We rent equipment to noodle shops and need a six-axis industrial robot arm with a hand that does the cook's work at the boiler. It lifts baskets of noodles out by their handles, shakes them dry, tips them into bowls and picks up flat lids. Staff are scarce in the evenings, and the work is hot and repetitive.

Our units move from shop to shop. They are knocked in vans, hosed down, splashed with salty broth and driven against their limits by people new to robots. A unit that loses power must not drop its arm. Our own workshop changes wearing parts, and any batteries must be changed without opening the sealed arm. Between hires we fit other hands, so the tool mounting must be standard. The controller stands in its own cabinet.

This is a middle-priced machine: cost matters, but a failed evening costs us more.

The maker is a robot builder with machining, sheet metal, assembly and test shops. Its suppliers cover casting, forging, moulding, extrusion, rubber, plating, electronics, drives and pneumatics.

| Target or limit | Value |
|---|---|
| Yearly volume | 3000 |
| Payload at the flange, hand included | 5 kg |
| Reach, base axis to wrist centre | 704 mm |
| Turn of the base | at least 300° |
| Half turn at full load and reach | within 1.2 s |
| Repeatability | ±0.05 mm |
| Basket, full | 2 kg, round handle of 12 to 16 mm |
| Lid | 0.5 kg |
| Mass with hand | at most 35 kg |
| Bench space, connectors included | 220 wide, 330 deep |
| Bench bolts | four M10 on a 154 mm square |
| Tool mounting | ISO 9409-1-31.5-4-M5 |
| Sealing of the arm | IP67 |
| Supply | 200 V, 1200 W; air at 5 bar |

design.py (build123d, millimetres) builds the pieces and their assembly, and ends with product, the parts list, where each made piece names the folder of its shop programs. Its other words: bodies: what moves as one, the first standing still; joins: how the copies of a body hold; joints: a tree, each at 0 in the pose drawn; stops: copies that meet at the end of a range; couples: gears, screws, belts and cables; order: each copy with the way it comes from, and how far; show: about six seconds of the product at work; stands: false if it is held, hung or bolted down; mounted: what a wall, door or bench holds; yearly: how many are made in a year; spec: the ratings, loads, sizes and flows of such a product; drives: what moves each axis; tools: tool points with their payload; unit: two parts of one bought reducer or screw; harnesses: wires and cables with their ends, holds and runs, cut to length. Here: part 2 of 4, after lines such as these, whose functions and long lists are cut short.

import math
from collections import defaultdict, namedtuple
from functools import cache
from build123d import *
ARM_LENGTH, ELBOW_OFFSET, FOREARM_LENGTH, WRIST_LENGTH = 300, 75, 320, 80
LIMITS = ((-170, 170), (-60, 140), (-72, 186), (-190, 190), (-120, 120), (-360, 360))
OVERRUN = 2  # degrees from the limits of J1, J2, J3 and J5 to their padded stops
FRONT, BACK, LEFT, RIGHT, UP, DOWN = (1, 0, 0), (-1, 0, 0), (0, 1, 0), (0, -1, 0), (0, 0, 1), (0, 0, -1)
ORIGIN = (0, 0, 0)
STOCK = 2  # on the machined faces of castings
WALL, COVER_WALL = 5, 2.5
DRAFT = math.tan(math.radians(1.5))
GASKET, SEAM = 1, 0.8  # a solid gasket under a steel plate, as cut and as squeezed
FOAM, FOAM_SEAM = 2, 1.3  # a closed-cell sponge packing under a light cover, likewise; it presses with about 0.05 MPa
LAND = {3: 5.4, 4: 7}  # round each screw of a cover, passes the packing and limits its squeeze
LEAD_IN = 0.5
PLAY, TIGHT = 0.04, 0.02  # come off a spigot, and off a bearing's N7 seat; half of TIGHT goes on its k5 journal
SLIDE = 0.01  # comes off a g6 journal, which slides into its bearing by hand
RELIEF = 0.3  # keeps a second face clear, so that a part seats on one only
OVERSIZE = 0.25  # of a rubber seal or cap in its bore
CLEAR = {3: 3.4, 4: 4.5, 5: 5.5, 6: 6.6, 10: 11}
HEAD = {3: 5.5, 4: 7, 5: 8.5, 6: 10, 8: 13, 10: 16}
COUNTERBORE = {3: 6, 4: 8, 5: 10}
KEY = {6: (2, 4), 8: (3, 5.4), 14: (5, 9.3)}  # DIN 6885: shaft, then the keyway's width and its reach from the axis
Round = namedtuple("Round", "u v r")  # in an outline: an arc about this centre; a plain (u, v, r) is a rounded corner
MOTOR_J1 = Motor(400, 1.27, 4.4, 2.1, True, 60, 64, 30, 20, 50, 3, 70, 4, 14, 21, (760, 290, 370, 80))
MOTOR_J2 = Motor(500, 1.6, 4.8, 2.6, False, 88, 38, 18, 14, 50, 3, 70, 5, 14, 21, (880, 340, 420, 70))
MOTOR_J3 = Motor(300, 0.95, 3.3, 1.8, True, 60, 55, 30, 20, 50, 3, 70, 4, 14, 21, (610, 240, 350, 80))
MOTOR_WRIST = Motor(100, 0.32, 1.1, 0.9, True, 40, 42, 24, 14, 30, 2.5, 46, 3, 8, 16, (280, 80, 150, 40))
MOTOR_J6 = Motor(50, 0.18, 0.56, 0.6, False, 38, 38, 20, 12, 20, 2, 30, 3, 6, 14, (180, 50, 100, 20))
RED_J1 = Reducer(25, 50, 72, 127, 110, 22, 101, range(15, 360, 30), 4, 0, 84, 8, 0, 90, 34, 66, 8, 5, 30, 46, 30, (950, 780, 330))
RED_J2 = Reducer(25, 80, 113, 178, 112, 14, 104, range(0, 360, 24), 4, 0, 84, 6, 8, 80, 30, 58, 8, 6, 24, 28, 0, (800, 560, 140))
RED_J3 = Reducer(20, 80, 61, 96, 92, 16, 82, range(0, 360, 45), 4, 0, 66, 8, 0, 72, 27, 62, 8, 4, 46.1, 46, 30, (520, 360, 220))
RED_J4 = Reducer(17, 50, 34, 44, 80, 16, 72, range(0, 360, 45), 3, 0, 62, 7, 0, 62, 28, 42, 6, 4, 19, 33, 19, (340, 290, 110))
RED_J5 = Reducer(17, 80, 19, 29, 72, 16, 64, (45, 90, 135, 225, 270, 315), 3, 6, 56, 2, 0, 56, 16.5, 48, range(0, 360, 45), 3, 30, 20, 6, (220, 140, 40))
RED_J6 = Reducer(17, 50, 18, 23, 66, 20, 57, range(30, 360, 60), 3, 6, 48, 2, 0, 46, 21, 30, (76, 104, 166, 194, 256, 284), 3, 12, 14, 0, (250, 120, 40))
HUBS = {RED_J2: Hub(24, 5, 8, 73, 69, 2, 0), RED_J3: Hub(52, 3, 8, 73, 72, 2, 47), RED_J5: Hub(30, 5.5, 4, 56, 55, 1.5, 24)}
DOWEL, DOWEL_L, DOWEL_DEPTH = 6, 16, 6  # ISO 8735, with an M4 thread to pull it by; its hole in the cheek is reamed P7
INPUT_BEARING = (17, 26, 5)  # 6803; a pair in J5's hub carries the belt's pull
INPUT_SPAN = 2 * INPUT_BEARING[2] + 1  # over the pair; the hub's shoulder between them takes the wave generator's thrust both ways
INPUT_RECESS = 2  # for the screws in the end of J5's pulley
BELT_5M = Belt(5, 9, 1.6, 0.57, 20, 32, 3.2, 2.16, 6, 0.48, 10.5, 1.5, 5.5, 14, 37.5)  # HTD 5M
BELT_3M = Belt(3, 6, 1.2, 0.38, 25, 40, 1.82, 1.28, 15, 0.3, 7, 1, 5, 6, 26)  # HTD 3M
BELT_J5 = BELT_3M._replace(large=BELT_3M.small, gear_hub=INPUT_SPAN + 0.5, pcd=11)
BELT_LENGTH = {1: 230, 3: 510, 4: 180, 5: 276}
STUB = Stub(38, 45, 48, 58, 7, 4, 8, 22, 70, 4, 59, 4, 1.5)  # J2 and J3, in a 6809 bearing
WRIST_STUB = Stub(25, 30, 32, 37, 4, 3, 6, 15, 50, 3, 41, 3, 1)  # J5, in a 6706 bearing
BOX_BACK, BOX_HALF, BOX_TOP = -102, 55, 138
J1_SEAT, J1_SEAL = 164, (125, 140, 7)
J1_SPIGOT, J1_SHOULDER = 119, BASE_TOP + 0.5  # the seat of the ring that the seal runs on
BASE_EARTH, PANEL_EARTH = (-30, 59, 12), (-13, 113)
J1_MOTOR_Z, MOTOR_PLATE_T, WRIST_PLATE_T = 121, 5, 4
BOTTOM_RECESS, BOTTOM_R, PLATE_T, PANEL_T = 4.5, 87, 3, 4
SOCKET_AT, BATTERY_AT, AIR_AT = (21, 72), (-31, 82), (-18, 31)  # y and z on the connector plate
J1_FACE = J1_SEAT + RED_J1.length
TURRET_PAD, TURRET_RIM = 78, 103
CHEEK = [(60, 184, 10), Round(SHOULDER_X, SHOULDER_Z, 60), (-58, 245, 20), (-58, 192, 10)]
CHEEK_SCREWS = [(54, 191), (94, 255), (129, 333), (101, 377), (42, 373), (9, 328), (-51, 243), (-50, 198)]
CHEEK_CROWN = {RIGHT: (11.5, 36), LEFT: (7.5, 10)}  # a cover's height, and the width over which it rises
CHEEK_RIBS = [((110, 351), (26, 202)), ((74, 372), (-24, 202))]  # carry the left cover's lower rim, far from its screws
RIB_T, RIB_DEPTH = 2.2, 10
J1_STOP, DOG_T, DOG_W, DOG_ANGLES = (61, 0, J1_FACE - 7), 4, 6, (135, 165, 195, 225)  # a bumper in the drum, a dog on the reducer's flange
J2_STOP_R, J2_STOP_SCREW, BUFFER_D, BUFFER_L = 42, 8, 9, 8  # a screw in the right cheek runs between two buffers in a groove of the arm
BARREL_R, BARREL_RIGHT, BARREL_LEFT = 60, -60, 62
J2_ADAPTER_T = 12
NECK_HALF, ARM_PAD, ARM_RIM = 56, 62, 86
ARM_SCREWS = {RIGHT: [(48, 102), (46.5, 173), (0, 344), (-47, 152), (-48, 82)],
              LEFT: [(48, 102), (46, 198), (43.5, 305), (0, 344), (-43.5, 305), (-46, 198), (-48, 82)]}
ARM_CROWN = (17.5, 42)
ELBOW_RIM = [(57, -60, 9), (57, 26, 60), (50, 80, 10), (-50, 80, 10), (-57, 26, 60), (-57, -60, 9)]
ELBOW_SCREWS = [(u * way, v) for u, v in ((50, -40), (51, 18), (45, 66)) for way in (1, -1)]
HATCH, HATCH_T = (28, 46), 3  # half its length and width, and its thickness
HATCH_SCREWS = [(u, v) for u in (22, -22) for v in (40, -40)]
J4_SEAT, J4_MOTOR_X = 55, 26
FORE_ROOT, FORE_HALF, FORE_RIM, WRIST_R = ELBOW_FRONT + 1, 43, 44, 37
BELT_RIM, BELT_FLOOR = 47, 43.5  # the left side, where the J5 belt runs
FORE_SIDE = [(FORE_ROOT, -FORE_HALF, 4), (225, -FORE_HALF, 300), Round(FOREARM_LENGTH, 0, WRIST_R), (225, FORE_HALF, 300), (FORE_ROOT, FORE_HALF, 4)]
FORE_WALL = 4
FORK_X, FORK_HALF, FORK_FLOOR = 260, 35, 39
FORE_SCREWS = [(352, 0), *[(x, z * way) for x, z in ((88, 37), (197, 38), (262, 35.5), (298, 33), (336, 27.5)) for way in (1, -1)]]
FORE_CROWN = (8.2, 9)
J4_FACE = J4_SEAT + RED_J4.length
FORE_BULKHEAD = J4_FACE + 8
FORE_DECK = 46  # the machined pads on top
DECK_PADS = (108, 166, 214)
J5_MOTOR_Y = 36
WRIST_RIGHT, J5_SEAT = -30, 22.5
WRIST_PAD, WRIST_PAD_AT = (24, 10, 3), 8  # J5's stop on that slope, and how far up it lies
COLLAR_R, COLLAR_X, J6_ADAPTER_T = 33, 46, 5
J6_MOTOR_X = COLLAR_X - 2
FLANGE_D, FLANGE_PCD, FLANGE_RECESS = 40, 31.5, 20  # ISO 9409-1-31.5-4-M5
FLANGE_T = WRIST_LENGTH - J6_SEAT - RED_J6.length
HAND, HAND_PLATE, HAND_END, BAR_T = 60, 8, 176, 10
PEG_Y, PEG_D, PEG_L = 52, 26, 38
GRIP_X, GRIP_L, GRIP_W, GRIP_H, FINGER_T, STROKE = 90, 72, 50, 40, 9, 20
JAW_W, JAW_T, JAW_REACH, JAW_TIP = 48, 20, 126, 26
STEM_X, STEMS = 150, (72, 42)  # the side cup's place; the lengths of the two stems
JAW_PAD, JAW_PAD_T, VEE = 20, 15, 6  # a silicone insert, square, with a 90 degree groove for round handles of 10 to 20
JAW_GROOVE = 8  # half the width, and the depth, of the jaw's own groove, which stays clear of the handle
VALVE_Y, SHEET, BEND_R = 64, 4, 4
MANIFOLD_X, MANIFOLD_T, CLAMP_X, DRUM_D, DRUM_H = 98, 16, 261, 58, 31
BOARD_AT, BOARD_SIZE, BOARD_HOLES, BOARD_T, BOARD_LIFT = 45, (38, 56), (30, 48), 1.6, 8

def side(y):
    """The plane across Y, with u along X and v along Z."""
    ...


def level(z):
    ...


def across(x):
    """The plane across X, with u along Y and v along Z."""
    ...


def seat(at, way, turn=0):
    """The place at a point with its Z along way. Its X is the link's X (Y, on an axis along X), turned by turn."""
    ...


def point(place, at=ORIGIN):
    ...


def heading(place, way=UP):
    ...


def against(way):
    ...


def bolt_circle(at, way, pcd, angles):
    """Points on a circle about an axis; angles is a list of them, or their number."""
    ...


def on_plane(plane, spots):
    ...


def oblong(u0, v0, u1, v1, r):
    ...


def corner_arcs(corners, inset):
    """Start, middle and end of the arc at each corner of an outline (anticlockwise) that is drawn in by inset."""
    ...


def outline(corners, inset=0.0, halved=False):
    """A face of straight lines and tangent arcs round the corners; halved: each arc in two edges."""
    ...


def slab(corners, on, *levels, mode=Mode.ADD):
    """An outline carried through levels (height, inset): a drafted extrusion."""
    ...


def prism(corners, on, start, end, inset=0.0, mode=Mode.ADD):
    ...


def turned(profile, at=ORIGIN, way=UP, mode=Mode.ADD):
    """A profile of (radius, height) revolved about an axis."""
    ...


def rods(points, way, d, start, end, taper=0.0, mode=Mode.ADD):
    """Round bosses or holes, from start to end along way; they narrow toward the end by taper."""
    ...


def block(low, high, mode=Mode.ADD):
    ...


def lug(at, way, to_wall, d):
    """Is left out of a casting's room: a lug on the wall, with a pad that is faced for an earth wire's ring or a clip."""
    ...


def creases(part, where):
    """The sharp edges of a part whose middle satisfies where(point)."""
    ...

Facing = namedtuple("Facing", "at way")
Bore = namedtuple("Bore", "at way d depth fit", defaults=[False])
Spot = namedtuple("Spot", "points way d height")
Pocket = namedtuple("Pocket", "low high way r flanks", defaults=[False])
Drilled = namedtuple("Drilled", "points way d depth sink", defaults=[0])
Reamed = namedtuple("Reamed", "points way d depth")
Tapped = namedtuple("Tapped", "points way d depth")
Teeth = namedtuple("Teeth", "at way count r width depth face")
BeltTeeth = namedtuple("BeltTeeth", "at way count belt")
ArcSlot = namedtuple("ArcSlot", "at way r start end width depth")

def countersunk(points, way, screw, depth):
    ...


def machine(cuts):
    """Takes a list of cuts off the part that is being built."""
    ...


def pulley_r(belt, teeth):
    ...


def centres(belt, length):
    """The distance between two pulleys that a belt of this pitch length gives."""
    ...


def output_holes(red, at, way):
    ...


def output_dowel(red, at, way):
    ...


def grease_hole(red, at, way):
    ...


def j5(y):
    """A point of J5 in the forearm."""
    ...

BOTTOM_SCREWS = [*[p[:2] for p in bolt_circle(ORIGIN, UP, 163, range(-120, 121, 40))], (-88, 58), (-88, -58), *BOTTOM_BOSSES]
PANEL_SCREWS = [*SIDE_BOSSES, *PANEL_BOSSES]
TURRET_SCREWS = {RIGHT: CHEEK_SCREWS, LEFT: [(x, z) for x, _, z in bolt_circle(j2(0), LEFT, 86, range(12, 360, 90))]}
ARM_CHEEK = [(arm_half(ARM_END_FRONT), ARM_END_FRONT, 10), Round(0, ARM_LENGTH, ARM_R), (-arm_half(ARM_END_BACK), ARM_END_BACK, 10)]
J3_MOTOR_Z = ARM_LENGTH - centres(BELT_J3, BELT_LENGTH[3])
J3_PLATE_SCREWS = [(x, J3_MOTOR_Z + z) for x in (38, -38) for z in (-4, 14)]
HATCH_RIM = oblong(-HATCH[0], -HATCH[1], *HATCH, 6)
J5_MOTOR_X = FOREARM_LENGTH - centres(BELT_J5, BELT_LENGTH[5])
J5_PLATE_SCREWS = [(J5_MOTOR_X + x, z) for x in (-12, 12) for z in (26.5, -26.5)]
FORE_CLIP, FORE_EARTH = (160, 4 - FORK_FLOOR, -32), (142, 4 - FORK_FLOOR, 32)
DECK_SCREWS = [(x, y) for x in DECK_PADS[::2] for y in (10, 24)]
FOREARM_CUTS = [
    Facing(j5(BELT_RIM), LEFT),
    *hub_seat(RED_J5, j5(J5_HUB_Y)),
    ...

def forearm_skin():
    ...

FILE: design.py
@cache
def forearm_casting():
    reach = BELT_RIM + STOCK + 3
    with BuildPart() as room:
        for floor, rim in ((BELT_FLOOR, reach), (-FORK_FLOOR, -reach)):
            slab(FORE_SIDE, side, (floor, FORE_WALL), (rim, FORE_WALL - 0.3))
        bay = [(FORE_BULKHEAD + STOCK, -38, 5), (225, -38, 100), (FORK_X - 14, -36.5, 4), (FORK_X - 8, -27, 6), (FORK_X - 8, 27, 6), (FORK_X - 14, 36.5, 4), (225, 38, 100), (FORE_BULKHEAD + STOCK, 38, 5)]
        prism(bay, side, -FORK_FLOOR - 1, J5_MOTOR_Y - WALL)
        prism(bay, side, J5_MOTOR_Y + 1.5, BELT_FLOOR + 1)
        prism(oblong(J5_MOTOR_X - 25, -21.5, J5_MOTOR_X + 22, 21.5, 4), side, 0, BELT_FLOOR)
        prism(oblong(FORE_BULKHEAD + 12, -27, J5_MOTOR_X - 33, 27, 10), side, 0, BELT_FLOOR)
        for way, foot in ((LEFT, J5_MOTOR_Y), (RIGHT, FORK_FLOOR - 8)):
            rods(on_plane(side(0), FORE_SCREWS), way, 10, foot, reach, DRAFT, Mode.SUBTRACT)
        lug(FORE_CLIP, RIGHT, (0, 0, -2), 14)
        lug(FORE_EARTH, RIGHT, (0, 0, 2), 14)
        rods(on_plane(level(FORE_DECK), DECK_SCREWS), DOWN, 10, 0, 12.5, DRAFT, Mode.SUBTRACT)
        rods([j5(0)], LEFT, 54, BELT_FLOOR, BELT_FLOOR + 1.5, DRAFT, Mode.SUBTRACT)
    with BuildPart() as casting:
        add(forearm_skin())
        add(room.part, mode=Mode.SUBTRACT)
    return casting.part


def make_forearm():
    with BuildPart() as forearm:
        add(forearm_casting())
        machine(FOREARM_CUTS)
    return forearm.part


# ================================================================ wrist housing
J6_MOTOR_L = MOTOR_J6.stator + MOTOR_J6.brake + MOTOR_J6.coder
WRIST_PLUGS = [(0, 5, WRIST_R - 1), (40, 7, COLLAR_R - 2.5)]  # threads for the user's hose clips, blanked off
GROMMET_D, GROMMET_T = WRIST_STUB.housing - 3, 2.5
GROMMET_AT = (0, WRIST_RIGHT + WRIST_STUB.length - WRIST_STUB.wall - 1 + RELIEF, 0)
LEAD_GROOVE = 4  # along the motor's bore; J6's leads lie in it while the motor slides in
WRIST_CUTS = [
    Facing((COLLAR_X, 0, 0), FRONT),
    Drilled([(COLLAR_X, -MOTOR_J6.size / 2, 0)], FRONT, LEAD_GROOVE, COLLAR_X - GROMMET_D / 2 + 1),
    Bore((COLLAR_X, 0, 0), FRONT, MOTOR_J6.size + 0.4, J6_MOTOR_L + 3),
    Bore((COLLAR_X, 0, 0), FRONT, 44, 2.5, True),
    Tapped(bolt_circle((COLLAR_X, 0, 0), FRONT, RED_J6.pcd, RED_J6.angles), FRONT, 3, 7.5),
    Spot([(0, J5_SEAT, 0)], LEFT, 2 * WRIST_R + 2, 14),
    Bore((0, J5_SEAT, 0), LEFT, RED_J5.pilot, RED_J5.back + RELIEF),
    Tapped(bolt_circle((0, J5_SEAT, 0), LEFT, RED_J5.pcd, RED_J5.angles), LEFT, 3, 7),
    Spot([(0, WRIST_RIGHT, 0)], RIGHT, 2 * WRIST_R + 2, 5),
    Bore((0, WRIST_RIGHT, 0), RIGHT, GROMMET_D, 24),
    Bore((0, WRIST_RIGHT, 0), RIGHT, WRIST_STUB.housing - TIGHT, WRIST_STUB.length - WRIST_STUB.wall - 1, True),
    *[Spot([at], UP, 8, 3) for at in WRIST_PLUGS],
    Tapped(WRIST_PLUGS, UP, 5, 6.5),
]


@cache
def wrist_skin():
    with BuildPart() as skin:
        turned([(0, WRIST_RIGHT - STOCK), (WRIST_R - 0.4, WRIST_RIGHT - STOCK), (WRIST_R + 0.5, 0), (WRIST_R - 0.2, J5_SEAT + STOCK), (0, J5_SEAT + STOCK)], way=LEFT)
        turned([(0, 4), (COLLAR_R - 12, 4), (COLLAR_R, 16), (COLLAR_R, COLLAR_X + STOCK), (0, COLLAR_X + STOCK)], way=FRONT)
    return skin.part


@cache
def wrist_casting():
    with BuildPart() as casting:
        add(wrist_skin())
        rods([ORIGIN], FRONT, MOTOR_J6.size - 2 * STOCK, J6_MOTOR_X - J6_MOTOR_L + 1, COLLAR_X + 5, mode=Mode.SUBTRACT)
        rods([ORIGIN], RIGHT, WRIST_STUB.seat, 0, 36, mode=Mode.SUBTRACT)
    return casting.part


def make_wrist_housing():
    with BuildPart() as housing:
        add(wrist_casting())
        machine(WRIST_CUTS)
    return housing.part


# ================================================================ die-cast covers and their gaskets
Cover = namedtuple("Cover", "corners way rim crown screws screw floor ribs", defaults=[()])
TURRET_COVER = {way: Cover(CHEEK, way, TURRET_RIM, CHEEK_CROWN[way], TURRET_SCREWS[way], screw, 3.7, ribs) for way, screw, ribs in ((RIGHT, 4, ()), (LEFT, 3, CHEEK_RIBS))}
ARM_COVER = {way: Cover(ARM_CHEEK, way, ARM_RIM, ARM_CROWN, ARM_SCREWS[way], 4, 3.7) for way in (RIGHT, LEFT)}
FORE_COVER = Cover(FORE_SIDE, RIGHT, FORE_RIM, FORE_CROWN, FORE_SCREWS, 3, 2)


def cover_plane(cover, height=0.0):
    """The plane at a height over the cover's sealing face."""
    return side(cover.way[1] * (cover.rim + FOAM_SEAM + height))


def crown(cover, wall):
    """The cover's outside, or with a wall the room in it: steep at the rim, flat on top. Four outlines steer each patch."""
    high, wide = (size - wall for size in cover.crown)
    steps = ((0, 0), (0.6 * high, 0.04 * high), (high, 0.35 * wide), (high, wide))
    rings = [[[cover_plane(cover, up).from_local_coords(p) for p in arc] for arc in corner_arcs(cover.corners, wall + inward)] for up, inward in steps]
    rings = [[Edge.make_three_point_arc(*arc) for arc in ring] for ring in rings]
    patches = [cover_plane(cover, up) * outline(cover.corners, wall + inward, True) for up, inward in steps[::3]]
    for k, arc in enumerate(rings[0]):
        patches.append(Face.make_bezier_surface([[ring[k - 1] @ 1, ring[k] @ 0] for ring in rings]))
        turn = arc.length / arc.radius / 4
        for t in (0, 0.5):
            poles = [[ring[k] @ t, ring[k] @ t + (ring[k] % t) * ring[k].radius * math.tan(turn), ring[k] @ (t + 0.5)] for ring in rings]
            patches.append(Face.make_bezier_surface(poles, [[1, math.cos(turn), 1]] * len(rings)))
    add(Solid(Shell(patches)).fix())


def cover_skin(cover):
    with BuildPart() as skin:
        crown(cover, 0)
        rods(on_plane(cover_plane(cover), cover.screws), cover.way, HEAD[cover.screw] + 0.8, cover.floor, 25, -0.06, Mode.SUBTRACT)
    return skin.part


def cover_room(cover):
    with BuildPart() as room:
        crown(cover, COVER_WALL)
        rods(on_plane(cover_plane(cover), cover.screws), cover.way, HEAD[cover.screw] + 4.2, -1, 25, -0.06, Mode.SUBTRACT)
    return room.part


def lands(plane, screws, way, screw):
    rods(on_plane(plane, screws), against(way), LAND[screw], 0, FOAM_SEAM, 0.06)


def cover_underside(cover):
    """What stands beyond the sealing face: the lands, and ribs."""
    with BuildPart() as underside:
        lands(cover_plane(cover), cover.screws, cover.way, cover.screw)
        for ends in cover.ribs:
            slab([Round(*at, RIB_T / 2) for at in ends], lambda height: cover_plane(cover, height), (-RIB_DEPTH, 0.2), (cover.crown[0] - COVER_WALL + 0.5, -0.5))
    return underside.part


def cover_cuts(cover):
    return [Drilled(on_plane(cover_plane(cover, -FOAM_SEAM), cover.screws), against(cover.way), CLEAR[cover.screw], cover.floor + FOAM_SEAM + 0.5)]


def make_cover(cover):
    with BuildPart() as shell:
        add(cover_skin(cover))
        add(cover_room(cover), mode=Mode.SUBTRACT)
        add(cover_underside(cover))
        machine(cover_cuts(cover))
    return shell.part


ELBOW_COVER_FLOOR = 3.7
ELBOW_COVER_CUTS = [Drilled(on_plane(level(-FOAM_SEAM), ELBOW_SCREWS), DOWN, CLEAR[4], ELBOW_COVER_FLOOR + FOAM_SEAM + 0.5)]


@cache
def elbow_cap(wall):
    """The elbow cover's outside, or with a wall the room in it, standing on its sealing face."""
    roof = [(-75, -30, 1), (100, -30, 1), (100, -9, 1), (26, 48, 14), (-75, 17, 1)]
    with BuildPart() as cap:
        slab(ELBOW_RIM, level, (-11, wall - 0.6), (55, wall + 3))
        prism(roof, across, -70, 70, wall, Mode.INTERSECT)
        fillet(creases(cap.part, lambda p: p.Z > -9), 8 - wall)
        split(bisect_by=Plane.XY)
        for u, v in ELBOW_SCREWS:
            notch = [Round(u, v, HEAD[4] / 2 + 0.5), Round(1.5 * u, v, HEAD[4])]
            slab(notch, level, (-1 if wall else ELBOW_COVER_FLOOR, -0.85 * wall), (60, -0.85 * wall - 3), mode=Mode.SUBTRACT)
    return cap.part


def elbow_lands():
    with BuildPart() as underside:
        lands(level(0), ELBOW_SCREWS, UP, 4)
    return underside.part


def make_elbow_cover():
    with BuildPart() as shell:
        add(elbow_cap(0))
        add(elbow_cap(COVER_WALL), mode=Mode.SUBTRACT)
        add(elbow_lands())
        machine(ELBOW_COVER_CUTS)
    return shell.part


def make_gasket(corners, width, screws, screw, thick=FOAM):
    """A flat gasket that follows a rim, with an eye round each screw, or in sponge round its land."""
    with BuildPart() as gasket:
        with BuildSketch():
            add(outline(corners))
            add(outline(corners, width), mode=Mode.SUBTRACT)
            if screws:
                with Locations(*screws):
                    Circle(CLEAR[screw] / 2 + 3.2)
                    Circle((LAND if thick == FOAM else CLEAR)[screw] / 2, mode=Mode.SUBTRACT)
        extrude(amount=thick / 2, both=True)
    return gasket.part


BOTTOM_PLAN = [Round(0, 0, BOTTOM_R), (-60, 64, 4), (BOX_BACK, 64, 4), (BOX_BACK, -64, 4), (-60, -64, 4)]
PANEL = oblong(1 - BOX_HALF, 11, BOX_HALF - 1, 133, 5)
GASKETS = {
    "Bottom gasket": (BOTTOM_PLAN, 6, BOTTOM_SCREWS, 4, GASKET),
    "Connector gasket": (PANEL, 8, PANEL_SCREWS, 4, GASKET),
    "Right turret gasket": (CHEEK, 4.5, CHEEK_SCREWS, 4),
    "Left turret gasket": (CHEEK, 4.5, [], 3),
    "Right arm gasket": (ARM_CHEEK, 4.5, ARM_SCREWS[RIGHT], 4),
    "Left arm gasket": (ARM_CHEEK, 4.5, ARM_SCREWS[LEFT], 4),
    "Elbow gasket": (ELBOW_RIM, 4.5, ELBOW_SCREWS, 4),
    "Hatch gasket": (HATCH_RIM, 7, HATCH_SCREWS, 3),
    "Forearm gasket": (FORE_SIDE, 3.6, FORE_SCREWS, 3),
}

# ================================================================ turned pieces
# Each is a profile of (radius, height) and the cuts that the mill adds.
Turned = namedtuple("Turned", "profile cuts")


def eased(*points):
    """A profile in which each corner (r, z, c) is chamfered by c."""
    profile = []
    for before, corner, after in zip(points[-1:] + points, points, points[1:] + points[:1]):
        here = Vector(corner[:2])
        ends = [here + (Vector(p[:2]) - here).normalized() * corner[2] for p in (before, after)] if len(corner) > 2 else [here]
        profile += [(round(p.X, 3), round(p.Y, 3)) for p in ends]
    return profile


def make_turned(piece):
    with BuildPart() as part:
        turned(piece.profile)
        machine(piece.cuts)
    return part.part


def top(z):
    return (0, 0, z)


def stub(s):
    """A hollow journal, flanged to a cheek, that carries the far side of a joint and passes the cables. It slides in its bearing, and its shoulder stands clear: the reducer sets the joint's place."""
    bore, land, journal, shoulder = s.bore / 2, (s.land - PLAY) / 2, (s.seat - SLIDE) / 2, s.length - s.width - 0.5
    profile = eased((bore, s.flange_t, 2.5), (bore, -s.length, 1), (journal, -s.length, LEAD_IN), (journal, -shoulder), (land, -shoulder, 0.3), (land, 0), (s.flange / 2, 0), (s.flange / 2, s.flange_t, LEAD_IN))
    return Turned(profile, [Drilled(bolt_circle(top(s.flange_t), UP, s.pcd, 4), UP, CLEAR[s.screw], s.flange_t + 0.5)])


def cable_tube(red, length, wall, nose=0):
    """Keeps the cables off a reducer's running input; its collar is shut in under the next link, and a nose lines that link's hole."""
    r, collar = red.bore / 2 - 0.5, red.bore / 2 + 3
    lining = [(r - 0.1, 0), (r - 0.1, nose, 0.3)] if nose else []
    return Turned(eased((r - wall, nose, 0.7), (r - wall, -length, 0.7), (r, -length, 0.3), (r, PLAY - 2), (collar, PLAY - 2), (collar, 0), *lining), [])


def motor_adapter(red, motor, thick, spigot, spigot_h):
    """Lies between a reducer's flange and its seat, and carries the motor on the axis; z = 0 is the reducer's side."""
    r, face, floor = red.od / 2 - 0.1, -thick - spigot_h, -red.back - RELIEF
    back = [((spigot - PLAY) / 2, face, LEAD_IN), ((spigot - PLAY) / 2, -thick)] if spigot else []
    profile = eased((red.pilot / 2, 0, LEAD_IN), (red.pilot / 2, floor), (motor.pilot / 2, floor), (motor.pilot / 2, face, LEAD_IN), *back, (r, -thick, LEAD_IN), (r, 0, 0.3))
    return Turned(profile, [Drilled(bolt_circle(ORIGIN, UP, red.pcd, red.angles), UP, CLEAR[red.screw], thick + 0.5),
                            countersunk(bolt_circle(top(floor), UP, motor.pcd, 4), UP, motor.screw, floor - face + 0.5)])


def pilot_hub(red):
    """Slides through the cheek into the output, under the output's screws; z = 0 is its seat. The grease plug's thread also pulls it."""
    hub = HUBS[red]
    r, tip, t = (hub.d - PLAY / 2) / 2, -hub.wall - hub.depth, hub.flange_t
    inside, cuts = [(hub.bore / 2, t), (hub.bore / 2, tip)], [Drilled(output_dowel(red, top(t), UP), UP, CLEAR[DOWEL], t + 0.5)]
    if red is RED_J5:
        seat_r, outer, inner = INPUT_BEARING[1] / 2, t - INPUT_BEARING[2], t - INPUT_SPAN + INPUT_BEARING[2]  # two H7 seats for 6803 bearings
        inside, cuts = [(seat_r, t, 0.3), (seat_r, outer), (hub.bore / 2, outer), (hub.bore / 2, inner), (seat_r, inner), (seat_r, tip, 0.3)], []
    profile = eased(*inside, (r, tip, 0.8), (r, 0), (hub.flange / 2, 0), (hub.flange / 2, t, 0.3))
    return Turned(profile, [Drilled(output_holes(red, top(t), UP), UP, CLEAR[red.out_screw], t + 0.5), *cuts, Tapped(grease_hole(red, top(t), UP), UP, 4, t + 1.5 - (0 if hub.bore else tip))])


def grooves(belt, teeth, z, way=UP):
    return BeltTeeth(top(z), way, teeth, belt)


def input_pulley(belt, red):
    """J5's runs in two bearings and carries the wave generator; its rim faces that of the motor's pulley."""
    r, journal, spigot, rim = pulley_r(belt, belt.large), INPUT_BEARING[0] / 2 + TIGHT / 4, (red.bore - PLAY) / 2, belt.gear_hub + belt.face
    shoulder, length = INPUT_SPAN, rim + belt.rim
    profile = eased((0, length), (0, -2), (spigot, -2, 0.3), (spigot, 0), (journal, 0, 0.3), (journal, shoulder), (journal + 1.3, shoulder), (journal + 1.3, belt.gear_hub), (r, belt.gear_hub), (r, rim), (r + 2, rim), (r + 2, length))
    return Turned(profile, [Bore(top(length), UP, 17.4, INPUT_RECESS), Drilled(bolt_circle(top(length - INPUT_RECESS), UP, belt.pcd, 4), UP, 3.2, length - INPUT_RECESS + 0.5), grooves(belt, belt.large, belt.gear_hub, DOWN)])


def gear_pulley(belt, red):
    """Screwed to the face of a reducer's input."""
    r, hub, length, rim = pulley_r(belt, belt.large), red.hub / 2 - 0.5, belt.gear_hub + belt.face, belt.gear_hub - belt.rim
    profile = eased((red.bore / 2, length, 0.3), (red.bore / 2, -1.5), (red.bore / 2 + 1.2 - PLAY / 2, -1.5, 0.3), (red.bore / 2 + 1.2 - PLAY / 2, 0), (hub, 0), (hub, rim), (r + 2, rim), (r + 2, belt.gear_hub), (r, belt.gear_hub), (r, length))
    return Turned(profile, [Drilled(bolt_circle(top(length), UP, belt.pcd, 4), UP, 3.2, length + 0.5), grooves(belt, belt.large, length)])


def hub_r(belt):
    return min(math.floor(pulley_r(belt, belt.small)), 15)


def motor_pulley(belt, motor):
    """Keyed to a motor's shaft, hub first."""
    r, teeth = pulley_r(belt, belt.small), belt.motor_hub + belt.rim
    hub, length = hub_r(belt), teeth + belt.face
    profile = eased((motor.shaft / 2, length, 0.3), (motor.shaft / 2, 0, LEAD_IN), (hub, 0, 0.3), (hub, belt.motor_hub), (r + 2, belt.motor_hub), (r + 2, teeth), (r, teeth), (r, length))
    return Turned(profile, [grooves(belt, belt.small, length)])


def set_screw_hole(belt, motor):
    hub = hub_r(belt)
    return Tapped([(0, hub, belt.motor_hub / 2)], LEFT, 3, hub - motor.shaft / 2 + 1.5)


def make_motor_pulley(belt, motor):
    width, reach = KEY[motor.shaft]
    with BuildPart() as pulley:
        add(make_turned(motor_pulley(belt, motor)))
        block((0, -width / 2, 0), (reach, width / 2, 30), Mode.SUBTRACT)
        machine([set_screw_hole(belt, motor)])
    return pulley.part

CLAMP_RING_T, BEARING_RING_T, RING_FLOOR = TURRET_PAD - 1 - BARREL_LEFT, TURRET_PAD - 1 + BARREL_RIGHT, 6
J2_SEAL = (RED_J2.out_d, 92, 5)
CLAMP_RING = Turned(
    eased((J2_SEAL[1] / 2, CLAMP_RING_T, LEAD_IN), (J2_SEAL[1] / 2, 0, LEAD_IN), (RED_J2.od / 2 - LEAD_IN, 0), (RED_J2.od / 2, RELIEF), (BARREL_R, RELIEF, 0.3), (BARREL_R, CLAMP_RING_T, 1)),
    [Drilled(bolt_circle(top(CLAMP_RING_T), UP, RED_J2.pcd, RED_J2.angles), UP, CLEAR[4], CLAMP_RING_T + 0.5),
     Teeth(top(CLAMP_RING_T), UP, len(RED_J2.angles), BARREL_R, COUNTERBORE[4], BARREL_R - RED_J2.pcd / 2 + 4, CLAMP_RING_T - RING_FLOOR)])
STUB_SEAT_R, STUB_DEPTH = (STUB.housing - TIGHT) / 2, STUB.length - STUB.wall - 1
BUFFER_ARC = 2 * math.degrees(math.asin((J2_STOP_SCREW + BUFFER_D) / 4 / J2_STOP_R)) + OVERRUN
BUFFER_ANGLES = (90 + LIMITS[1][0] - BUFFER_ARC, 90 + LIMITS[1][1] + BUFFER_ARC)
BEARING_RING = Turned(
    eased((STUB_SEAT_R, BEARING_RING_T, LEAD_IN), (STUB_SEAT_R, BEARING_RING_T - STUB_DEPTH), (27, BEARING_RING_T - STUB_DEPTH), (27, 1, 1), (43, 1), (43, -3), (47 - PLAY / 2, -3, LEAD_IN),
          (47 - PLAY / 2, 0), (BARREL_R, 0, 0.3), (BARREL_R, BEARING_RING_T, 1)),
    [Drilled(bolt_circle(top(BEARING_RING_T), UP, RED_J2.pcd, 6), UP, CLEAR[4], BEARING_RING_T + 0.5), Spot(bolt_circle(top(BEARING_RING_T - 5), UP, RED_J2.pcd, 6), UP, COUNTERBORE[4], 5),
     ArcSlot(top(BEARING_RING_T), UP, J2_STOP_R, *BUFFER_ANGLES, BUFFER_D, BUFFER_L + LEAD_IN)])
SEAL_RING_BORE, SEAL_RING_H, SEAL_RING_CONE = J1_SPIGOT - 0.08, 17, (2, 5.5)


def seal_ring(stock=0.0):
    """The hard track of J1's lip seal, with a 20 degree cone that leads the lip on; stock is left for grinding."""
    bore, r = SEAL_RING_BORE / 2 - stock, J1_SEAL[0] / 2
    return Turned(eased((bore, SEAL_RING_H), (bore, 0, LEAD_IN + stock), (r + stock, 0), (r + stock, SEAL_RING_H - SEAL_RING_CONE[1] * (1 + stock / SEAL_RING_CONE[0])), (r - SEAL_RING_CONE[0], SEAL_RING_H)), [])


FLANGE_PIN = (FLANGE_PCD / 2, 0, 0)
TOOL_FLANGE = Turned(  # ISO 9409-1-31.5-4-M5; z = 0 is its face
    eased((0, -3), (0, -FLANGE_T - 2), ((RED_J6.out_bore - PLAY) / 2, -FLANGE_T - 2, LEAD_IN), ((RED_J6.out_bore - PLAY) / 2, -FLANGE_T), (FLANGE_D / 2 - 0.01, -FLANGE_T, 0.3),
          (FLANGE_D / 2 - 0.01, 0, LEAD_IN), (FLANGE_RECESS / 2, 0, LEAD_IN), (FLANGE_RECESS / 2, -3)),
    [Drilled(output_holes(RED_J6, ORIGIN, UP), UP, CLEAR[3], FLANGE_T + 0.5), Spot(output_holes(RED_J6, top(-3.5), UP), UP, COUNTERBORE[3], 3.5),
     Tapped(bolt_circle(ORIGIN, UP, FLANGE_PCD, 4), UP, 5, FLANGE_T + 2), Reamed([FLANGE_PIN], UP, 5, FLANGE_T + 1), Tapped([top(-3)], UP, 4, FLANGE_T + 1)])
TURNED = {
    "J2 clamp ring": CLAMP_RING,
    "J2 bearing ring": BEARING_RING,
    "Tool flange": TOOL_FLANGE,
    "J1 seal ring": seal_ring(),
    "J2 pilot hub": pilot_hub(RED_J2),
    "J3 pilot hub": pilot_hub(RED_J3),
    "J5 pilot hub": pilot_hub(RED_J5),
    "J5 input pulley": input_pulley(BELT_J5, RED_J5),
    "Hollow stub": stub(STUB),
    "Wrist stub": stub(WRIST_STUB),
    "J1 cable tube": cable_tube(RED_J1, J1_FACE - J1_MOTOR_Z - 1, 2.5),
    "J4 cable tube": cable_tube(RED_J4, J4_FACE - J4_MOTOR_X - 1, 1.5, FORE_BULKHEAD - J4_FACE + 1),
    "J2 motor adapter": motor_adapter(RED_J2, MOTOR_J2, J2_ADAPTER_T, 0, 0),
    "J6 motor adapter": motor_adapter(RED_J6, MOTOR_J6, J6_ADAPTER_T, 44, COLLAR_X - J6_MOTOR_X),
    "Large gear pulley": gear_pulley(BELT_5M, RED_J1),
    "Small gear pulley": gear_pulley(BELT_3M, RED_J4),
    "Hose drum": Turned(eased((CLEAR[4] / 2, DRUM_H), (CLEAR[4] / 2, 0), (DRUM_D / 2, 0, LEAD_IN), (DRUM_D / 2, DRUM_H, 2)), []),
    "Peg sleeve": Turned(eased((CLEAR[5] / 2, PEG_L), (CLEAR[5] / 2, 0), (PEG_D / 2, 0, 1), (PEG_D / 2, PEG_L, 1)), []),
    "Peg cap": Turned(eased((CLEAR[5] / 2, 6), (CLEAR[5] / 2, 0), (PEG_D / 2 - 1, 0), (PEG_D / 2 - 1, 6, 2)), []),
}

# ================================================================ plates
# holes: (u, v, d); slots: (u, v, d, angle), 2 longer than wide, for tensioning a belt; taps: (u, v, thread)
Plate = namedtuple("Plate", "corners thick holes slots taps", defaults=[(), ()])
J1_CENTRES, J4_CENTRES = centres(BELT_5M, BELT_LENGTH[1]), centres(BELT_3M, BELT_LENGTH[4])
SPACERS = {RED_J1: (72, (20, 105, 255, 340), 4), RED_J4: (54, (25, 155, 205, 335), 3)}  # circle, angles and thread, behind the reducer
BOARD_SCREWS = [(BOARD_AT + u * BOARD_HOLES[0] / 2, v * BOARD_HOLES[1] / 2) for u in (1, -1) for v in (1, -1)]
CLAMP_PITCH = 22
BASE_POST, FORE_POST, HATCH_POSTS = (0, 21), (J5_MOTOR_X - 78, 8), [(2, CLAMP_PITCH / 2), (2, -CLAMP_PITCH / 2)]
SOCKET_SCREWS = [(SOCKET_AT[0] + u, SOCKET_AT[1] + v) for u in (16, -16) for v in (41.5, -41.5)]  # Han 10 B bulkhead housing
BATTERY_EARS = (40, -40)
BATTERY_SCREWS = [(BATTERY_AT[0], BATTERY_AT[1] + v) for v in BATTERY_EARS]
HAND_CORNERS = [(u * (HAND / 2 - 5.5), v * (HAND / 2 - 5.5)) for u in (1, -1) for v in (1, -1)]
PEG_ROOT = 8


def sized(spots, *size):
    return [(*spot[:2], *size) for spot in spots]


def motor_holes(motor, u, v):
    return [(u, v, motor.pilot + 0.4), *sized(bolt_circle((u, v, 0), UP, motor.pcd, 4), CLEAR[motor.screw])]


def spacer_holes(red, at=ORIGIN, way=UP):
    return bolt_circle(at, way, *SPACERS[red][:2])


PLATES = {
    "Bottom plate": Plate(BOTTOM_PLAN, PLATE_T, sized(BOTTOM_SCREWS, CLEAR[4])),
    "Connector plate": Plate(PANEL, PANEL_T, [*sized(PANEL_SCREWS, CLEAR[4]), (*BATTERY_AT, 10), (*AIR_AT, 10.3)], (), sized([*SOCKET_SCREWS, *BATTERY_SCREWS, PANEL_EARTH], 4)),
    "J1 motor plate": Plate([(-80, -31, 4), (-15, -42, 10), (65, -29, 4), (65, 29, 4), (-15, 42, 10), (-80, 31, 4)], MOTOR_PLATE_T, [(0, 0, RED_J1.bore + 2), *motor_holes(MOTOR_J1, -J1_CENTRES, 0)],
                            sized(spacer_holes(RED_J1), CLEAR[4], 0), [*sized(BOARD_SCREWS, 3), *sized([BASE_POST], 4)]),
    "J3 motor plate": Plate([(-31, -30, 4), (31, -30, 4), (31, -11, 1), (43, -11, 4), (43, 21, 4), (31, 21, 1), (31, 31, 4), (-31, 31, 4), (-31, 21, 1), (-43, 21, 4), (-43, -11, 4), (-31, -11, 1)],
                            MOTOR_PLATE_T, motor_holes(MOTOR_J3, 0, 0), [(x, z - J3_MOTOR_Z, CLEAR[4], 90) for x, z in J3_PLATE_SCREWS]),
    "J4 motor plate": Plate([(-21, -62, 3), (21, -62, 3), (21, -20, 3), (30, -15, 3), (30, 17, 4), (-30, 17, 4), (-30, -15, 3), (-21, -20, 3)], WRIST_PLATE_T,
                            [(0, 0, RED_J4.bore + 2), *motor_holes(MOTOR_WRIST, 0, -J4_CENTRES)], sized(spacer_holes(RED_J4), CLEAR[3], 90)),
    "J5 motor plate": Plate([(-21, -31, 4), (22, -31, 5), (22, 31, 5), (-21, 31, 4), (-84, 14, 4), (-84, 2, 4), (-21, 2, 4)], WRIST_PLATE_T, motor_holes(MOTOR_WRIST, 0, 0),
                            [(x - J5_MOTOR_X, z, CLEAR[3], 0) for x, z in J5_PLATE_SCREWS], [(FORE_POST[0] - J5_MOTOR_X, FORE_POST[1], 4)]),
    "Hatch plate": Plate(HATCH_RIM, HATCH_T, sized(HATCH_SCREWS, CLEAR[3]), (), sized(HATCH_POSTS, 4)),
    "Hand end plate": Plate([(-HAND / 2, -HAND / 2, 2), (HAND / 2, -HAND / 2, 2), (HAND / 2, PEG_ROOT, 3), (PEG_Y + 10, PEG_ROOT, 2), (PEG_Y + 10, PEG_ROOT + 16, 4), (HAND / 2, PEG_ROOT + 16, 2),
                             (HAND / 2, HAND / 2, 2), (-HAND / 2, HAND / 2, 2)], BAR_T, sized(HAND_CORNERS, CLEAR[4]), (), [(0, 0, 10)]),
}


def make_plate(plate):
    with BuildPart() as part:
        with BuildSketch():
            add(outline(plate.corners))
            for u, v, d in (*plate.holes, *plate.taps):
                with Locations((u, v)):
                    Circle(d / 2, mode=Mode.SUBTRACT)
            for u, v, d, angle in plate.slots:
                with Locations((u, v)):
                    SlotOverall(d + 2, d, rotation=angle, mode=Mode.SUBTRACT)
        extrude(amount=plate.thick)
    return part.part


SOCKET_WINDOW = oblong(SOCKET_AT[0] - 17.5, SOCKET_AT[1] - 32, SOCKET_AT[0] + 17.5, SOCKET_AT[1] + 32, 3)
BOTTOM_SINKS = countersunk(on_plane(level(0), BOTTOM_SCREWS), DOWN, 4, PLATE_T)
PEG_THREAD = Tapped([(PEG_Y, PEG_ROOT, BAR_T / 2)], RIGHT, 5, 11.5)


def make_bottom_plate():
    with BuildPart() as plate:
        add(make_plate(PLATES["Bottom plate"]))
        machine([BOTTOM_SINKS])
    return plate.part


def make_connector_plate():
    with BuildPart() as plate:
        add(make_plate(PLATES["Connector plate"]))
        prism(SOCKET_WINDOW, level, 0, PANEL_T, mode=Mode.SUBTRACT)
    return plate.part


def make_hand_end_plate():
    with BuildPart() as plate:
        add(make_plate(PLATES["Hand end plate"]))
        machine([PEG_THREAD])
    return plate.part


def make_stop_dog():
    """Lies on the J1 reducer's flange under four of its screws; the seal's lip passes over its nose, which J1's peak torque loads to 470 MPa."""
    with BuildPart() as dog:
        with BuildSketch() as plan:
            Circle(RED_J1.od / 2)
            Circle(RED_J1.out_d / 2 + 0.5, mode=Mode.SUBTRACT)
            Polygon((0, 0), (-70, 90), (-70, -90), align=None, mode=Mode.INTERSECT)
            with Locations((0.4 - J1_SEAL[0] / 2, 0)):
                Rectangle(10, DOG_W, align=(Align.MIN, Align.CENTER))
            fillet(plan.vertices(), 0.8)
        extrude(amount=DOG_T)
        rods(bolt_circle(ORIGIN, UP, RED_J1.pcd, DOG_ANGLES), UP, CLEAR[RED_J1.screw], 0, DOG_T, mode=Mode.SUBTRACT)
    return dog.part


def make_wrist_pad():
    with BuildPart() as pad:
        with BuildSketch():
            RectangleRounded(*WRIST_PAD[:2], 2)
        extrude(amount=WRIST_PAD[2])
    return pad.part


def make_belt_guide(belt, red):
    """The loose rim of a gear pulley."""
    with BuildPart() as guide:
        with BuildSketch():
            Circle(round(pulley_r(belt, belt.large) + 2, 1))
            Circle(red.bore / 2 + 0.2, mode=Mode.SUBTRACT)
            with PolarLocations(belt.pcd / 2, 4, 45):
                Circle(1.6, mode=Mode.SUBTRACT)
        extrude(amount=1)
    return guide.part


MANIFOLD_SCREWS = [(MANIFOLD_X + x, z) for x in (5, 97) for z in (20, -20)]
HOSE_CLAMP, CLAMP_H = Pos(CLAMP_X, VALVE_Y + SHEET, 19) * Rot(0, -40, 0), 26
CLAMP_SCREWS = [point(HOSE_CLAMP, (x, 0, 0))[::2] for x in (CLAMP_PITCH / 2, -CLAMP_PITCH / 2)]
VALVE_WEB = oblong(88, -32, FOREARM_LENGTH + 22, 32, 14)
VALVE_HOLES = [*MANIFOLD_SCREWS, *CLAMP_SCREWS, (FOREARM_LENGTH, 0)]
TAB_W, TAB_END = 36, -28
GUARD_X, GUARD_W, GUARD_FOOT, GUARD_REACH, GUARD_LIP = 145, 30, -14, 60, 42
GUARD_SCREWS = [(GUARD_X + GUARD_W / 2 - 6, z) for z in (-4, 14)]


def bent_strip(corner, ends, start, width):
    """A strip across Y and Z, bent square at the inside corner (y, z); ends gives how far its legs run along Y and Z."""
    (y, z), (dy, dz) = corner, (math.copysign(SHEET, -end) for end in ends)
    with BuildSketch(across(start), mode=Mode.PRIVATE) as section:
        add(Face(Wire.make_polygon([(y, z), (y + ends[0], z), (y + ends[0], z + dz), (y + dy, z + dz), (y + dy, z + ends[1]), (y, z + ends[1])])))
        for at, r in (((y, z), BEND_R), ((y + dy, z + dz), BEND_R + SHEET)):
            fillet(section.vertices().sort_by_distance(at)[0], r)
    extrude(section.sketch, width, dir=FRONT)


def make_valve_plate():
    with BuildPart() as plate:
        prism(VALVE_WEB, side, VALVE_Y, VALVE_Y + SHEET)
        for x in DECK_PADS[::2]:
            bent_strip((VALVE_Y, FORE_DECK), (TAB_END - VALVE_Y, -FORE_DECK), x - TAB_W / 2, TAB_W)
        rods(on_plane(side(VALVE_Y), VALVE_HOLES), LEFT, CLEAR[4], 0, SHEET, mode=Mode.SUBTRACT)
        rods(on_plane(level(FORE_DECK), DECK_SCREWS), UP, CLEAR[4], 0, SHEET, mode=Mode.SUBTRACT)
    return plate.part


def make_hose_guard():
    with BuildPart() as guard:
        bent_strip((HAND / 2 + SHEET, GUARD_REACH), (GUARD_LIP, GUARD_FOOT - GUARD_REACH), GUARD_X, GUARD_W)
        rods(on_plane(side(HAND / 2), GUARD_SCREWS), LEFT, CLEAR[4], 0, SHEET, mode=Mode.SUBTRACT)
    return guard.part


# ================================================================ hand
HAND_HOLLOW = [(-17, -22), (17, -22), (24, -15), (24, 15), (17, 22), (-17, 22), (-24, 15), (-24, -15)]  # an extrusion with thick corners
GRIP_SCREWS = [(GRIP_X + x, 0) for x in (26, -26)]
HAND_BLANKS = {UP: [(45, y, HAND / 2) for y in (13, -13)], LEFT: [(45, HAND / 2, z) for z in (12, -12)], RIGHT: [(GRIP_X + x, -HAND / 2, -12) for x in (29, -29)]}  # spare threads, shut by screws
HAND_CUTS = [
    *[Tapped(points, way, 4, 10) for way, points in HAND_BLANKS.items()],
    Tapped(on_plane(across(HAND_PLATE), HAND_CORNERS), BACK, 4, 11),
    Tapped(on_plane(across(HAND_END), HAND_CORNERS), FRONT, 4, 11),
    Tapped(on_plane(level(-HAND / 2), GRIP_SCREWS), DOWN, 5, 10),
    Tapped([(STEM_X, 0, HAND / 2)], UP, 10, 11),
    Tapped(on_plane(side(HAND / 2), GUARD_SCREWS), LEFT, 4, 8),
]
HAND_ADAPTER_CUTS = [
    Facing((HAND_PLATE, 0, 0), FRONT),
    Drilled(bolt_circle((HAND_PLATE, 0, 0), FRONT, FLANGE_PCD, 4), FRONT, CLEAR[5], HAND_PLATE + 0.5),
    Facing((-3, 0, 0), BACK),
    Bore((-3, 0, 0), BACK, FLANGE_D, 3, True),
    Reamed([(0, FLANGE_PCD / 2, 0)], BACK, 5, 6),
    countersunk(on_plane(across(-3), HAND_CORNERS), BACK, 4, HAND_PLATE + 3.5),
]
JAW_ROOT, JAW_TOP = GRIP_L / 2 + 1 + FINGER_T, -HAND / 2 - 3
JAW_SIDE = [(0, -JAW_REACH, 1), (JAW_ROOT, -JAW_REACH, 10), (JAW_ROOT + JAW_T, 16 - JAW_REACH, 10), (JAW_ROOT + JAW_T, JAW_TOP, 3), (JAW_ROOT, JAW_TOP, 1), (JAW_ROOT, JAW_TIP - JAW_REACH, 12), (0, JAW_TIP - JAW_REACH, 1)]
GRIP_Z = -(HAND + GRIP_H) / 2
JAW_PAD_Y = JAW_TIP / 2 - JAW_REACH
JAW_SCREWS = [(GRIP_Z, w) for w in (14, -14)]
JAW_CUTS = [Drilled(on_plane(across(JAW_ROOT + JAW_T), JAW_SCREWS), FRONT, CLEAR[5], JAW_T + 0.5), Spot(on_plane(across(JAW_ROOT + JAW_T - 7), JAW_SCREWS), FRONT, COUNTERBORE[5], 7),
            Pocket((-1, -JAW_REACH - 8, -JAW_GROOVE), (JAW_GROOVE, JAW_TIP - JAW_REACH + 8, JAW_GROOVE), BACK, 4),
            Pocket((-1, JAW_PAD_Y - JAW_PAD / 2, -JAW_PAD / 2), (JAW_PAD_T, JAW_PAD_Y + JAW_PAD / 2, JAW_PAD / 2), BACK, 3.5)]
GRIP_RODS = [(14, GRIP_Z + 10), (-14, GRIP_Z - 10)]


def make_hand_body():
    with BuildPart() as body:
        with BuildSketch(across(HAND_PLATE)):
            Rectangle(HAND, HAND)
            Polygon(*HAND_HOLLOW, align=None, mode=Mode.SUBTRACT)
        extrude(amount=HAND_END - HAND_PLATE)
        machine(HAND_CUTS)
    return body.part


def make_hand_adapter():
    with BuildPart() as adapter:
        block((-3, -HAND / 2, -HAND / 2), (HAND_PLATE, HAND / 2, HAND / 2))
        machine(HAND_ADAPTER_CUTS)
    return adapter.part


def make_jaw():
    """X runs out from the gripping face, where a pocket takes the insert and a groove clears a basket's handle."""
    with BuildPart() as jaw:
        prism(JAW_SIDE, level, -JAW_W / 2, JAW_W / 2)
        machine(JAW_CUTS)
    return jaw.part


def make_jaw_insert():
    """z = 0 is its back. A handle bears on the silicone alone, which grips it when wet."""
    with BuildPart() as insert:
        with BuildSketch():
            RectangleRounded(JAW_PAD + 2 * OVERSIZE, JAW_PAD + 2 * OVERSIZE, 3.5 + OVERSIZE)
        extrude(amount=JAW_PAD_T)
        with BuildSketch(Plane.XZ):
            Polygon((0, JAW_PAD_T - VEE), (VEE, JAW_PAD_T), (-VEE, JAW_PAD_T), align=None)
        extrude(amount=JAW_PAD, both=True, mode=Mode.SUBTRACT)
        fillet(creases(insert.part, lambda p: abs(p.X) + abs(p.Y) < 0.1), 1)
    return insert.part


def make_board():
    """Feeds the six pulse coders and keeps their counts alive from the battery."""
    with BuildPart() as board:
        with BuildSketch():
            Rectangle(*BOARD_SIZE)
            with GridLocations(*BOARD_HOLES, 2, 2):
                Circle(1.6, mode=Mode.SUBTRACT)
        extrude(amount=BOARD_T)
    return board.part


# ================================================================ bought units
GAP = 0.05  # between the fixed and the running part of a unit


def motor_case(motor, high, low, relief):
    """The motor's section between two heights; a square one has its corners cut by relief."""
    if motor.square:
        with BuildSketch(level(low), mode=Mode.PRIVATE) as section:
            Rectangle(motor.size, motor.size)
            chamfer(section.vertices(), relief)
        extrude(section.sketch, high - low)
    else:
        rods([ORIGIN], UP, motor.size, low, high)


def motor_sockets(motor):
    """The mouths of the power and the pulse coder socket, on the motor's +X side."""
    return (motor.size / 2 - 2, 0, -motor.stator - 7), (coder_d(motor) / 2 - 2, 0, -motor.stator - motor.brake - motor.coder / 2)


def coder_d(motor):
    return min(46, motor.size - 2)


def socket_recess(motor, at):
    """J6's motor has leads instead, which lie in a channel while it slides into its bore."""
    block((at[0], -9, -J6_MOTOR_L if motor is MOTOR_J6 else at[2] - 4.5), (at[0] + 5, 9, at[2] + 4.5), Mode.SUBTRACT)


def make_stator(motor):
    """Case, winding and both bearings; z = 0 is the flange."""
    shaft, room = motor.shaft / 2 + GAP, motor.size * 0.26 + 0.4
    with BuildPart() as stator:
        motor_case(motor, 0, -8, 3)
        motor_case(motor, -8, -motor.stator, motor.size / 6)
        turned(eased((0, 0), ((motor.pilot - PLAY) / 2, 0), ((motor.pilot - PLAY) / 2, motor.pilot_h, LEAD_IN), (0, motor.pilot_h)))
        turned([(0, 5), (shaft, 5), (shaft, -9), (room, -9), (room, 6 - motor.stator), (shaft, 6 - motor.stator), (shaft, -motor.stator), (0, -motor.stator)], mode=Mode.SUBTRACT)
        rods(bolt_circle(ORIGIN, UP, motor.pcd, 4), DOWN, motor.screw, 0, 8, mode=Mode.SUBTRACT)
    return stator.part


def make_brake(motor):
    """Spring-applied, released by 24 V."""
    high, shaft, room = -motor.stator, motor.shaft / 2 + 0.5, motor.size * 0.3 + 0.5
    with BuildPart() as brake:
        motor_case(motor, high, high - motor.brake, motor.size / 6)
        turned([(0, high), (shaft, high), (shaft, high - 3), (room, high - 3), (room, high - 6), (shaft, high - 6), (shaft, high - motor.brake), (0, high - motor.brake)], mode=Mode.SUBTRACT)
        socket_recess(motor, motor_sockets(motor)[0])
    return brake.part


def make_pulse_coder(motor):
    high, r = -motor.stator - motor.brake, coder_d(motor) / 2
    with BuildPart() as coder:
        turned(eased((r - 6, high), (r - 6, high - 7), (0, high - 7), (0, high - motor.coder), (r, high - motor.coder, 2), (r, high)))
        socket_recess(motor, motor_sockets(motor)[motor is not MOTOR_J6])
    return coder.part


def end_screw(motor):
    return 4 if motor.shaft > 8 else 3


def make_rotor(motor):
    """Shaft with key, magnets, brake disc and code disc."""
    r, magnets, disc, brake, coder = motor.shaft / 2 - 0.005, motor.size * 0.26, motor.size * 0.3, -motor.stator, -motor.stator - motor.brake
    width, reach = KEY[motor.shaft]
    with BuildPart() as rotor:
        turned(eased((0, coder - 5), (11, coder - 5), (11, coder - 4), (r, coder - 4), (r, brake - 5.8), (disc, brake - 5.8), (disc, brake - 3.2), (r, brake - 3.2), (r, brake + 6 + GAP),
                     (magnets, brake + 6 + GAP), (magnets, -9 - GAP), (r, -9 - GAP), (r, motor.shaft_len, LEAD_IN), (0, motor.shaft_len)))
        block((0, 0.01 - width / 2, motor.pilot_h + 4), (reach - 0.2, width / 2 - 0.01, motor.shaft_len - 1))
        if not motor.square:
            rods([top(motor.shaft_len)], DOWN, end_screw(motor), 0, 9, mode=Mode.SUBTRACT)
    return rotor.part


def cup_r(red):
    """A strain wave gear's size is its pitch diameter in tenths of an inch."""
    return round(red.size * 1.27, 1)


def gear_foot(red):
    """Where the teeth begin: J5's unit is open at the back, and the wrist housing closes it."""
    return -red.back if red is RED_J5 else 0


def output_depth(red):
    return min(2 * red.out_screw + 1, red.length - 7)


def cup_floor(red):
    return red.length - output_depth(red) - 1


def make_circular_spline(red):
    """The housing with the rigid ring and the outer race of the crossed rollers; z = 0 is its seat."""
    race, ring, f = red.out_d / 2 + GAP, cup_r(red) + GAP, red.flange
    eye = 0 if red.out_bore > red.hub else red.hub / 2 + GAP
    back = [(ring, -red.back)] if gear_foot(red) else [(ring, 0), (eye, 0), (eye, -red.back)]
    nose = [(J2_SEAL[1] / 2 - PLAY / 2, f), (J2_SEAL[1] / 2 - PLAY / 2, f + red.nose, LEAD_IN)] if red.nose else []
    with BuildPart() as housing:
        turned(eased(((red.pilot - PLAY) / 2, -red.back, 0.3), ((red.pilot - PLAY) / 2, 0), ((red.od - PLAY) / 2, 0, 0.3), ((red.od - PLAY) / 2, f, LEAD_IN), *nose, (race, f + red.nose),
                     (race, f - 3), (race + 0.8, f - 4), (race, f - 5), (race, f - 8 - GAP), (ring, f - 8 - GAP), *back))
        holes = bolt_circle(top(f), UP, red.pcd, red.angles)
        rods(holes, DOWN, CLEAR[red.screw], 0, f, mode=Mode.SUBTRACT)
        if red.sunk:
            rods(holes, DOWN, HEAD[red.screw] + 0.3, 0, red.sunk, mode=Mode.SUBTRACT)
        if red in SPACERS:
            rods(spacer_holes(red, top(-red.back)), UP, SPACERS[red][2], 0, 8, mode=Mode.SUBTRACT)
    return housing.part


def make_flexspline(red):
    """The flexible cup with the inner race and the output face."""
    r, cup, f, floor = red.out_d / 2 - PLAY / 2, cup_r(red), red.flange, cup_floor(red)
    mouth = gear_foot(red) + 0.5
    with BuildPart() as output:
        turned(eased((red.out_bore / 2, red.length), (red.out_bore / 2, floor), (cup - 0.8, floor), (cup - 0.8, mouth), (cup, mouth), (cup, f - 8), (r, f - 8), (r, f - 5), (r + 0.8, f - 4), (r, f - 3), (r, red.length, LEAD_IN)))
        rods(output_holes(red, top(red.length), UP), DOWN, red.out_screw, 0, output_depth(red), mode=Mode.SUBTRACT)
        rods(grease_hole(red, top(red.length), UP), DOWN, 2, 0, red.length - min(f - 8, floor), mode=Mode.SUBTRACT)
        if red in (RED_J2, RED_J3):
            rods(output_dowel(red, top(red.length), UP), DOWN, DOWEL + PLAY / 2, 0, DOWEL_DEPTH + 1, mode=Mode.SUBTRACT)
        if red in HUBS:
            machine([Bore(top(red.length), UP, HUBS[red].d, HUBS[red].depth + RELIEF, True)])
        if red in SPACERS:
            rods([top(red.length)], DOWN, red.bore + 6.1, 0, 2, mode=Mode.SUBTRACT)
    return output.part


def input_face(red):
    """Where a belt-driven reducer takes its pulley."""
    if red is RED_J5:
        return seat(top(red.length + HUBS[red].wall + HUBS[red].flange_t - INPUT_SPAN), UP)
    return seat(top(-red.back), DOWN) if red in SPACERS else seat(top(red.length), UP)


def input_depth(red):
    return 9.5 if red is RED_J5 else 8


def wave_generator(red, low, high):
    cam, foot = cup_r(red) - 0.8 - GAP, gear_foot(red) + 1
    crest = foot + 5 if gear_foot(red) else min(8, red.length - output_depth(red) - 2)
    turned([(red.bore / 2, low), (red.hub / 2, low), (red.hub / 2, foot), (cam, foot), (cam, crest), (red.hub / 2, crest), (red.hub / 2, high), (red.bore / 2, high)])


def make_hollow_input(red, belt):
    """At J1 and J4 it runs up to the cup's floor, where its sealed bearing shuts the grease off from the cables' way."""
    face = input_face(red)
    with BuildPart() as shaft:
        wave_generator(red, *((-red.back, cup_floor(red) - GAP) if red in SPACERS else (gear_foot(red) + GAP, face.position.Z)))
        rods(bolt_circle(point(face), UP, belt.pcd, 4), heading(face, DOWN), 3, 0, input_depth(red), mode=Mode.SUBTRACT)
        if red is not RED_J5:
            rods([point(face)], heading(face, DOWN), red.bore + 2.4, 0, 2, mode=Mode.SUBTRACT)
    return shaft.part


def make_keyed_input(red, motor, shaft_end):
    width, reach = KEY[motor.shaft]
    with BuildPart() as hub:
        wave_generator(red, -red.back, shaft_end + 2)
        rods([top(shaft_end)], DOWN, motor.shaft, 0, 30, mode=Mode.SUBTRACT)
        rods([top(shaft_end)], UP, CLEAR[end_screw(motor)], 0, 2, mode=Mode.SUBTRACT)
        block((0, -width / 2, -red.back), (reach, width / 2, shaft_end), Mode.SUBTRACT)
    return hub.part


def make_belt(belt, length):
    """The motor lies along +X. Only the belt's back is drawn, on the tips of the pulleys' teeth."""
    path = [Round(0, 0, pulley_r(belt, belt.large)), Round(centres(belt, length), 0, pulley_r(belt, belt.small))]
    with BuildPart() as band:
        with BuildSketch():
            add(outline(path, -belt.back))
            add(outline(path), mode=Mode.SUBTRACT)
        extrude(amount=belt.width / 2, both=True)
    return band.part


def make_revolved(*profile):
    with BuildPart() as part:
        turned(eased(*profile))
    return part.part


def make_lip_seal(shaft, bore, width):
    lip, r = shaft / 2 - 0.3, (bore + OVERSIZE) / 2
    return make_revolved((lip, 0.4), (lip + 1, 0), (lip + 1.3, width - 1.2), (r - 0.8, width - 1.2), (r - 0.8, 0), (r, 0, 0.3), (r, width), (lip + 0.6, width), (lip, 1))


def make_cap(bore, width):
    """A steel cup in a 0.8 rubber skin, which the bore squeezes by a sixth; drawn as one solid."""
    r = (bore + OVERSIZE) / 2
    return make_revolved((0, width - 2), (r - 3, width - 2), (r - 3, 0), (r, 0, LEAD_IN), (r, width), (0, width))


def make_grommet():
    """Grips J6's leads on the axis of J5."""
    bore, r = CLIPS["Cable clip 5"][0] / 2, (GROMMET_D + OVERSIZE) / 2
    return make_revolved((bore, 0, LEAD_IN), (r, 0), (r, GROMMET_T, LEAD_IN), (bore, GROMMET_T, LEAD_IN))


def make_o_ring(s):
    with BuildPart() as ring:
        Torus((s.land + s.cord) / 2, s.cord / 2)
    return ring.part


def make_washer(bore, outside, thick):
    return make_revolved((bore / 2, 0), (outside / 2, 0), (outside / 2, thick), (bore / 2, thick))


def make_race(bore, outside, w, outer):
    middle, rim = (bore + outside) / 4 + GAP * outer, (outside if outer else bore) / 2
    return make_revolved((rim, 0, 0.2), (middle, 0), (middle, w / 2 - 0.8), (middle + 0.6, w / 2), (middle, w / 2 + 0.8), (middle, w), (rim, w, 0.2))


def hexagon(flats, place, length, mode=Mode.ADD):
    with BuildSketch(Plane(place), mode=Mode.PRIVATE) as section:
        RegularPolygon(flats / 2, 6, major_radius=False)
    extrude(section.sketch, length, mode=mode)


def make_screw(kind, d, length):
    """A socket screw; z = 0 is the face that bears, or the top of a countersunk head or a set screw."""
    r = d / 2
    head = {"Cap": [(r, 0), (HEAD[d] / 2, 0), (HEAD[d] / 2, d, 0.1 * d)], "Button": [(r, 0), (0.95 * d, 0), (0.95 * d, 0.1 * d), (0.75 * d, 0.38 * d), (0.42 * d, 0.55 * d)],
            "Countersunk": [(r, -0.62 * d), (1.12 * d, 0)], "Set": [(r, 0)]}[kind]
    crest = head[-1][1]
    with BuildPart() as screw:
        turned(eased((0, -length), (r, -length, 0.12 * d), *head, (0, crest)))
        hexagon({"Cap": 0.8, "Set": 0.5}.get(kind, 0.63) * d, Pos(0, 0, crest), -0.45 * d, Mode.SUBTRACT)
    return screw.part


def make_dowel(d, length):
    return make_revolved((0, 0), (d / 2, 0, 0.4), (d / 2, length, 0.4), (0, length))

def make_pull_dowel():
    with BuildPart() as dowel:
        add(make_dowel(DOWEL + TIGHT / 2, DOWEL_L))  # m6
        rods([top(DOWEL_L)], DOWN, 4, 0, 8, mode=Mode.SUBTRACT)
    return dowel.part


def make_bumper_bush(bumper):
    return make_washer(bumper.screw + 0.2, bumper.bush, bumper.length)


def make_bumper_sleeve(bumper):
    return make_revolved((bumper.bush / 2, 0.3), (bumper.d / 2, 0.3, LEAD_IN), (bumper.d / 2, bumper.length - 0.3, LEAD_IN), (bumper.bush / 2, bumper.length - 0.3))


def make_nut(d, flats, height):
    with BuildPart() as nut:
        hexagon(flats, Pos(), height)
        Hole(d / 2)
    return nut.part


def make_standoff(d, length):
    """A hexagon pillar with a stud below z = 0 and a thread in its top."""
    with BuildPart() as pillar:
        hexagon(HEAD[d], Pos(), length)
        rods([ORIGIN], DOWN, d, 0, 6)
        rods([top(length)], DOWN, d, 0, 7, mode=Mode.SUBTRACT)
    return pillar.part


UNION_TAIL = 9


def make_air_fitting():
    """A push-in bulkhead union for 4 mm hose."""
    with BuildPart() as fitting:
        hexagon(14, Pos(), 6)
        rods([ORIGIN], UP, 10, -UNION_TAIL, 14)
        Hole(1.5)
    return fitting.part
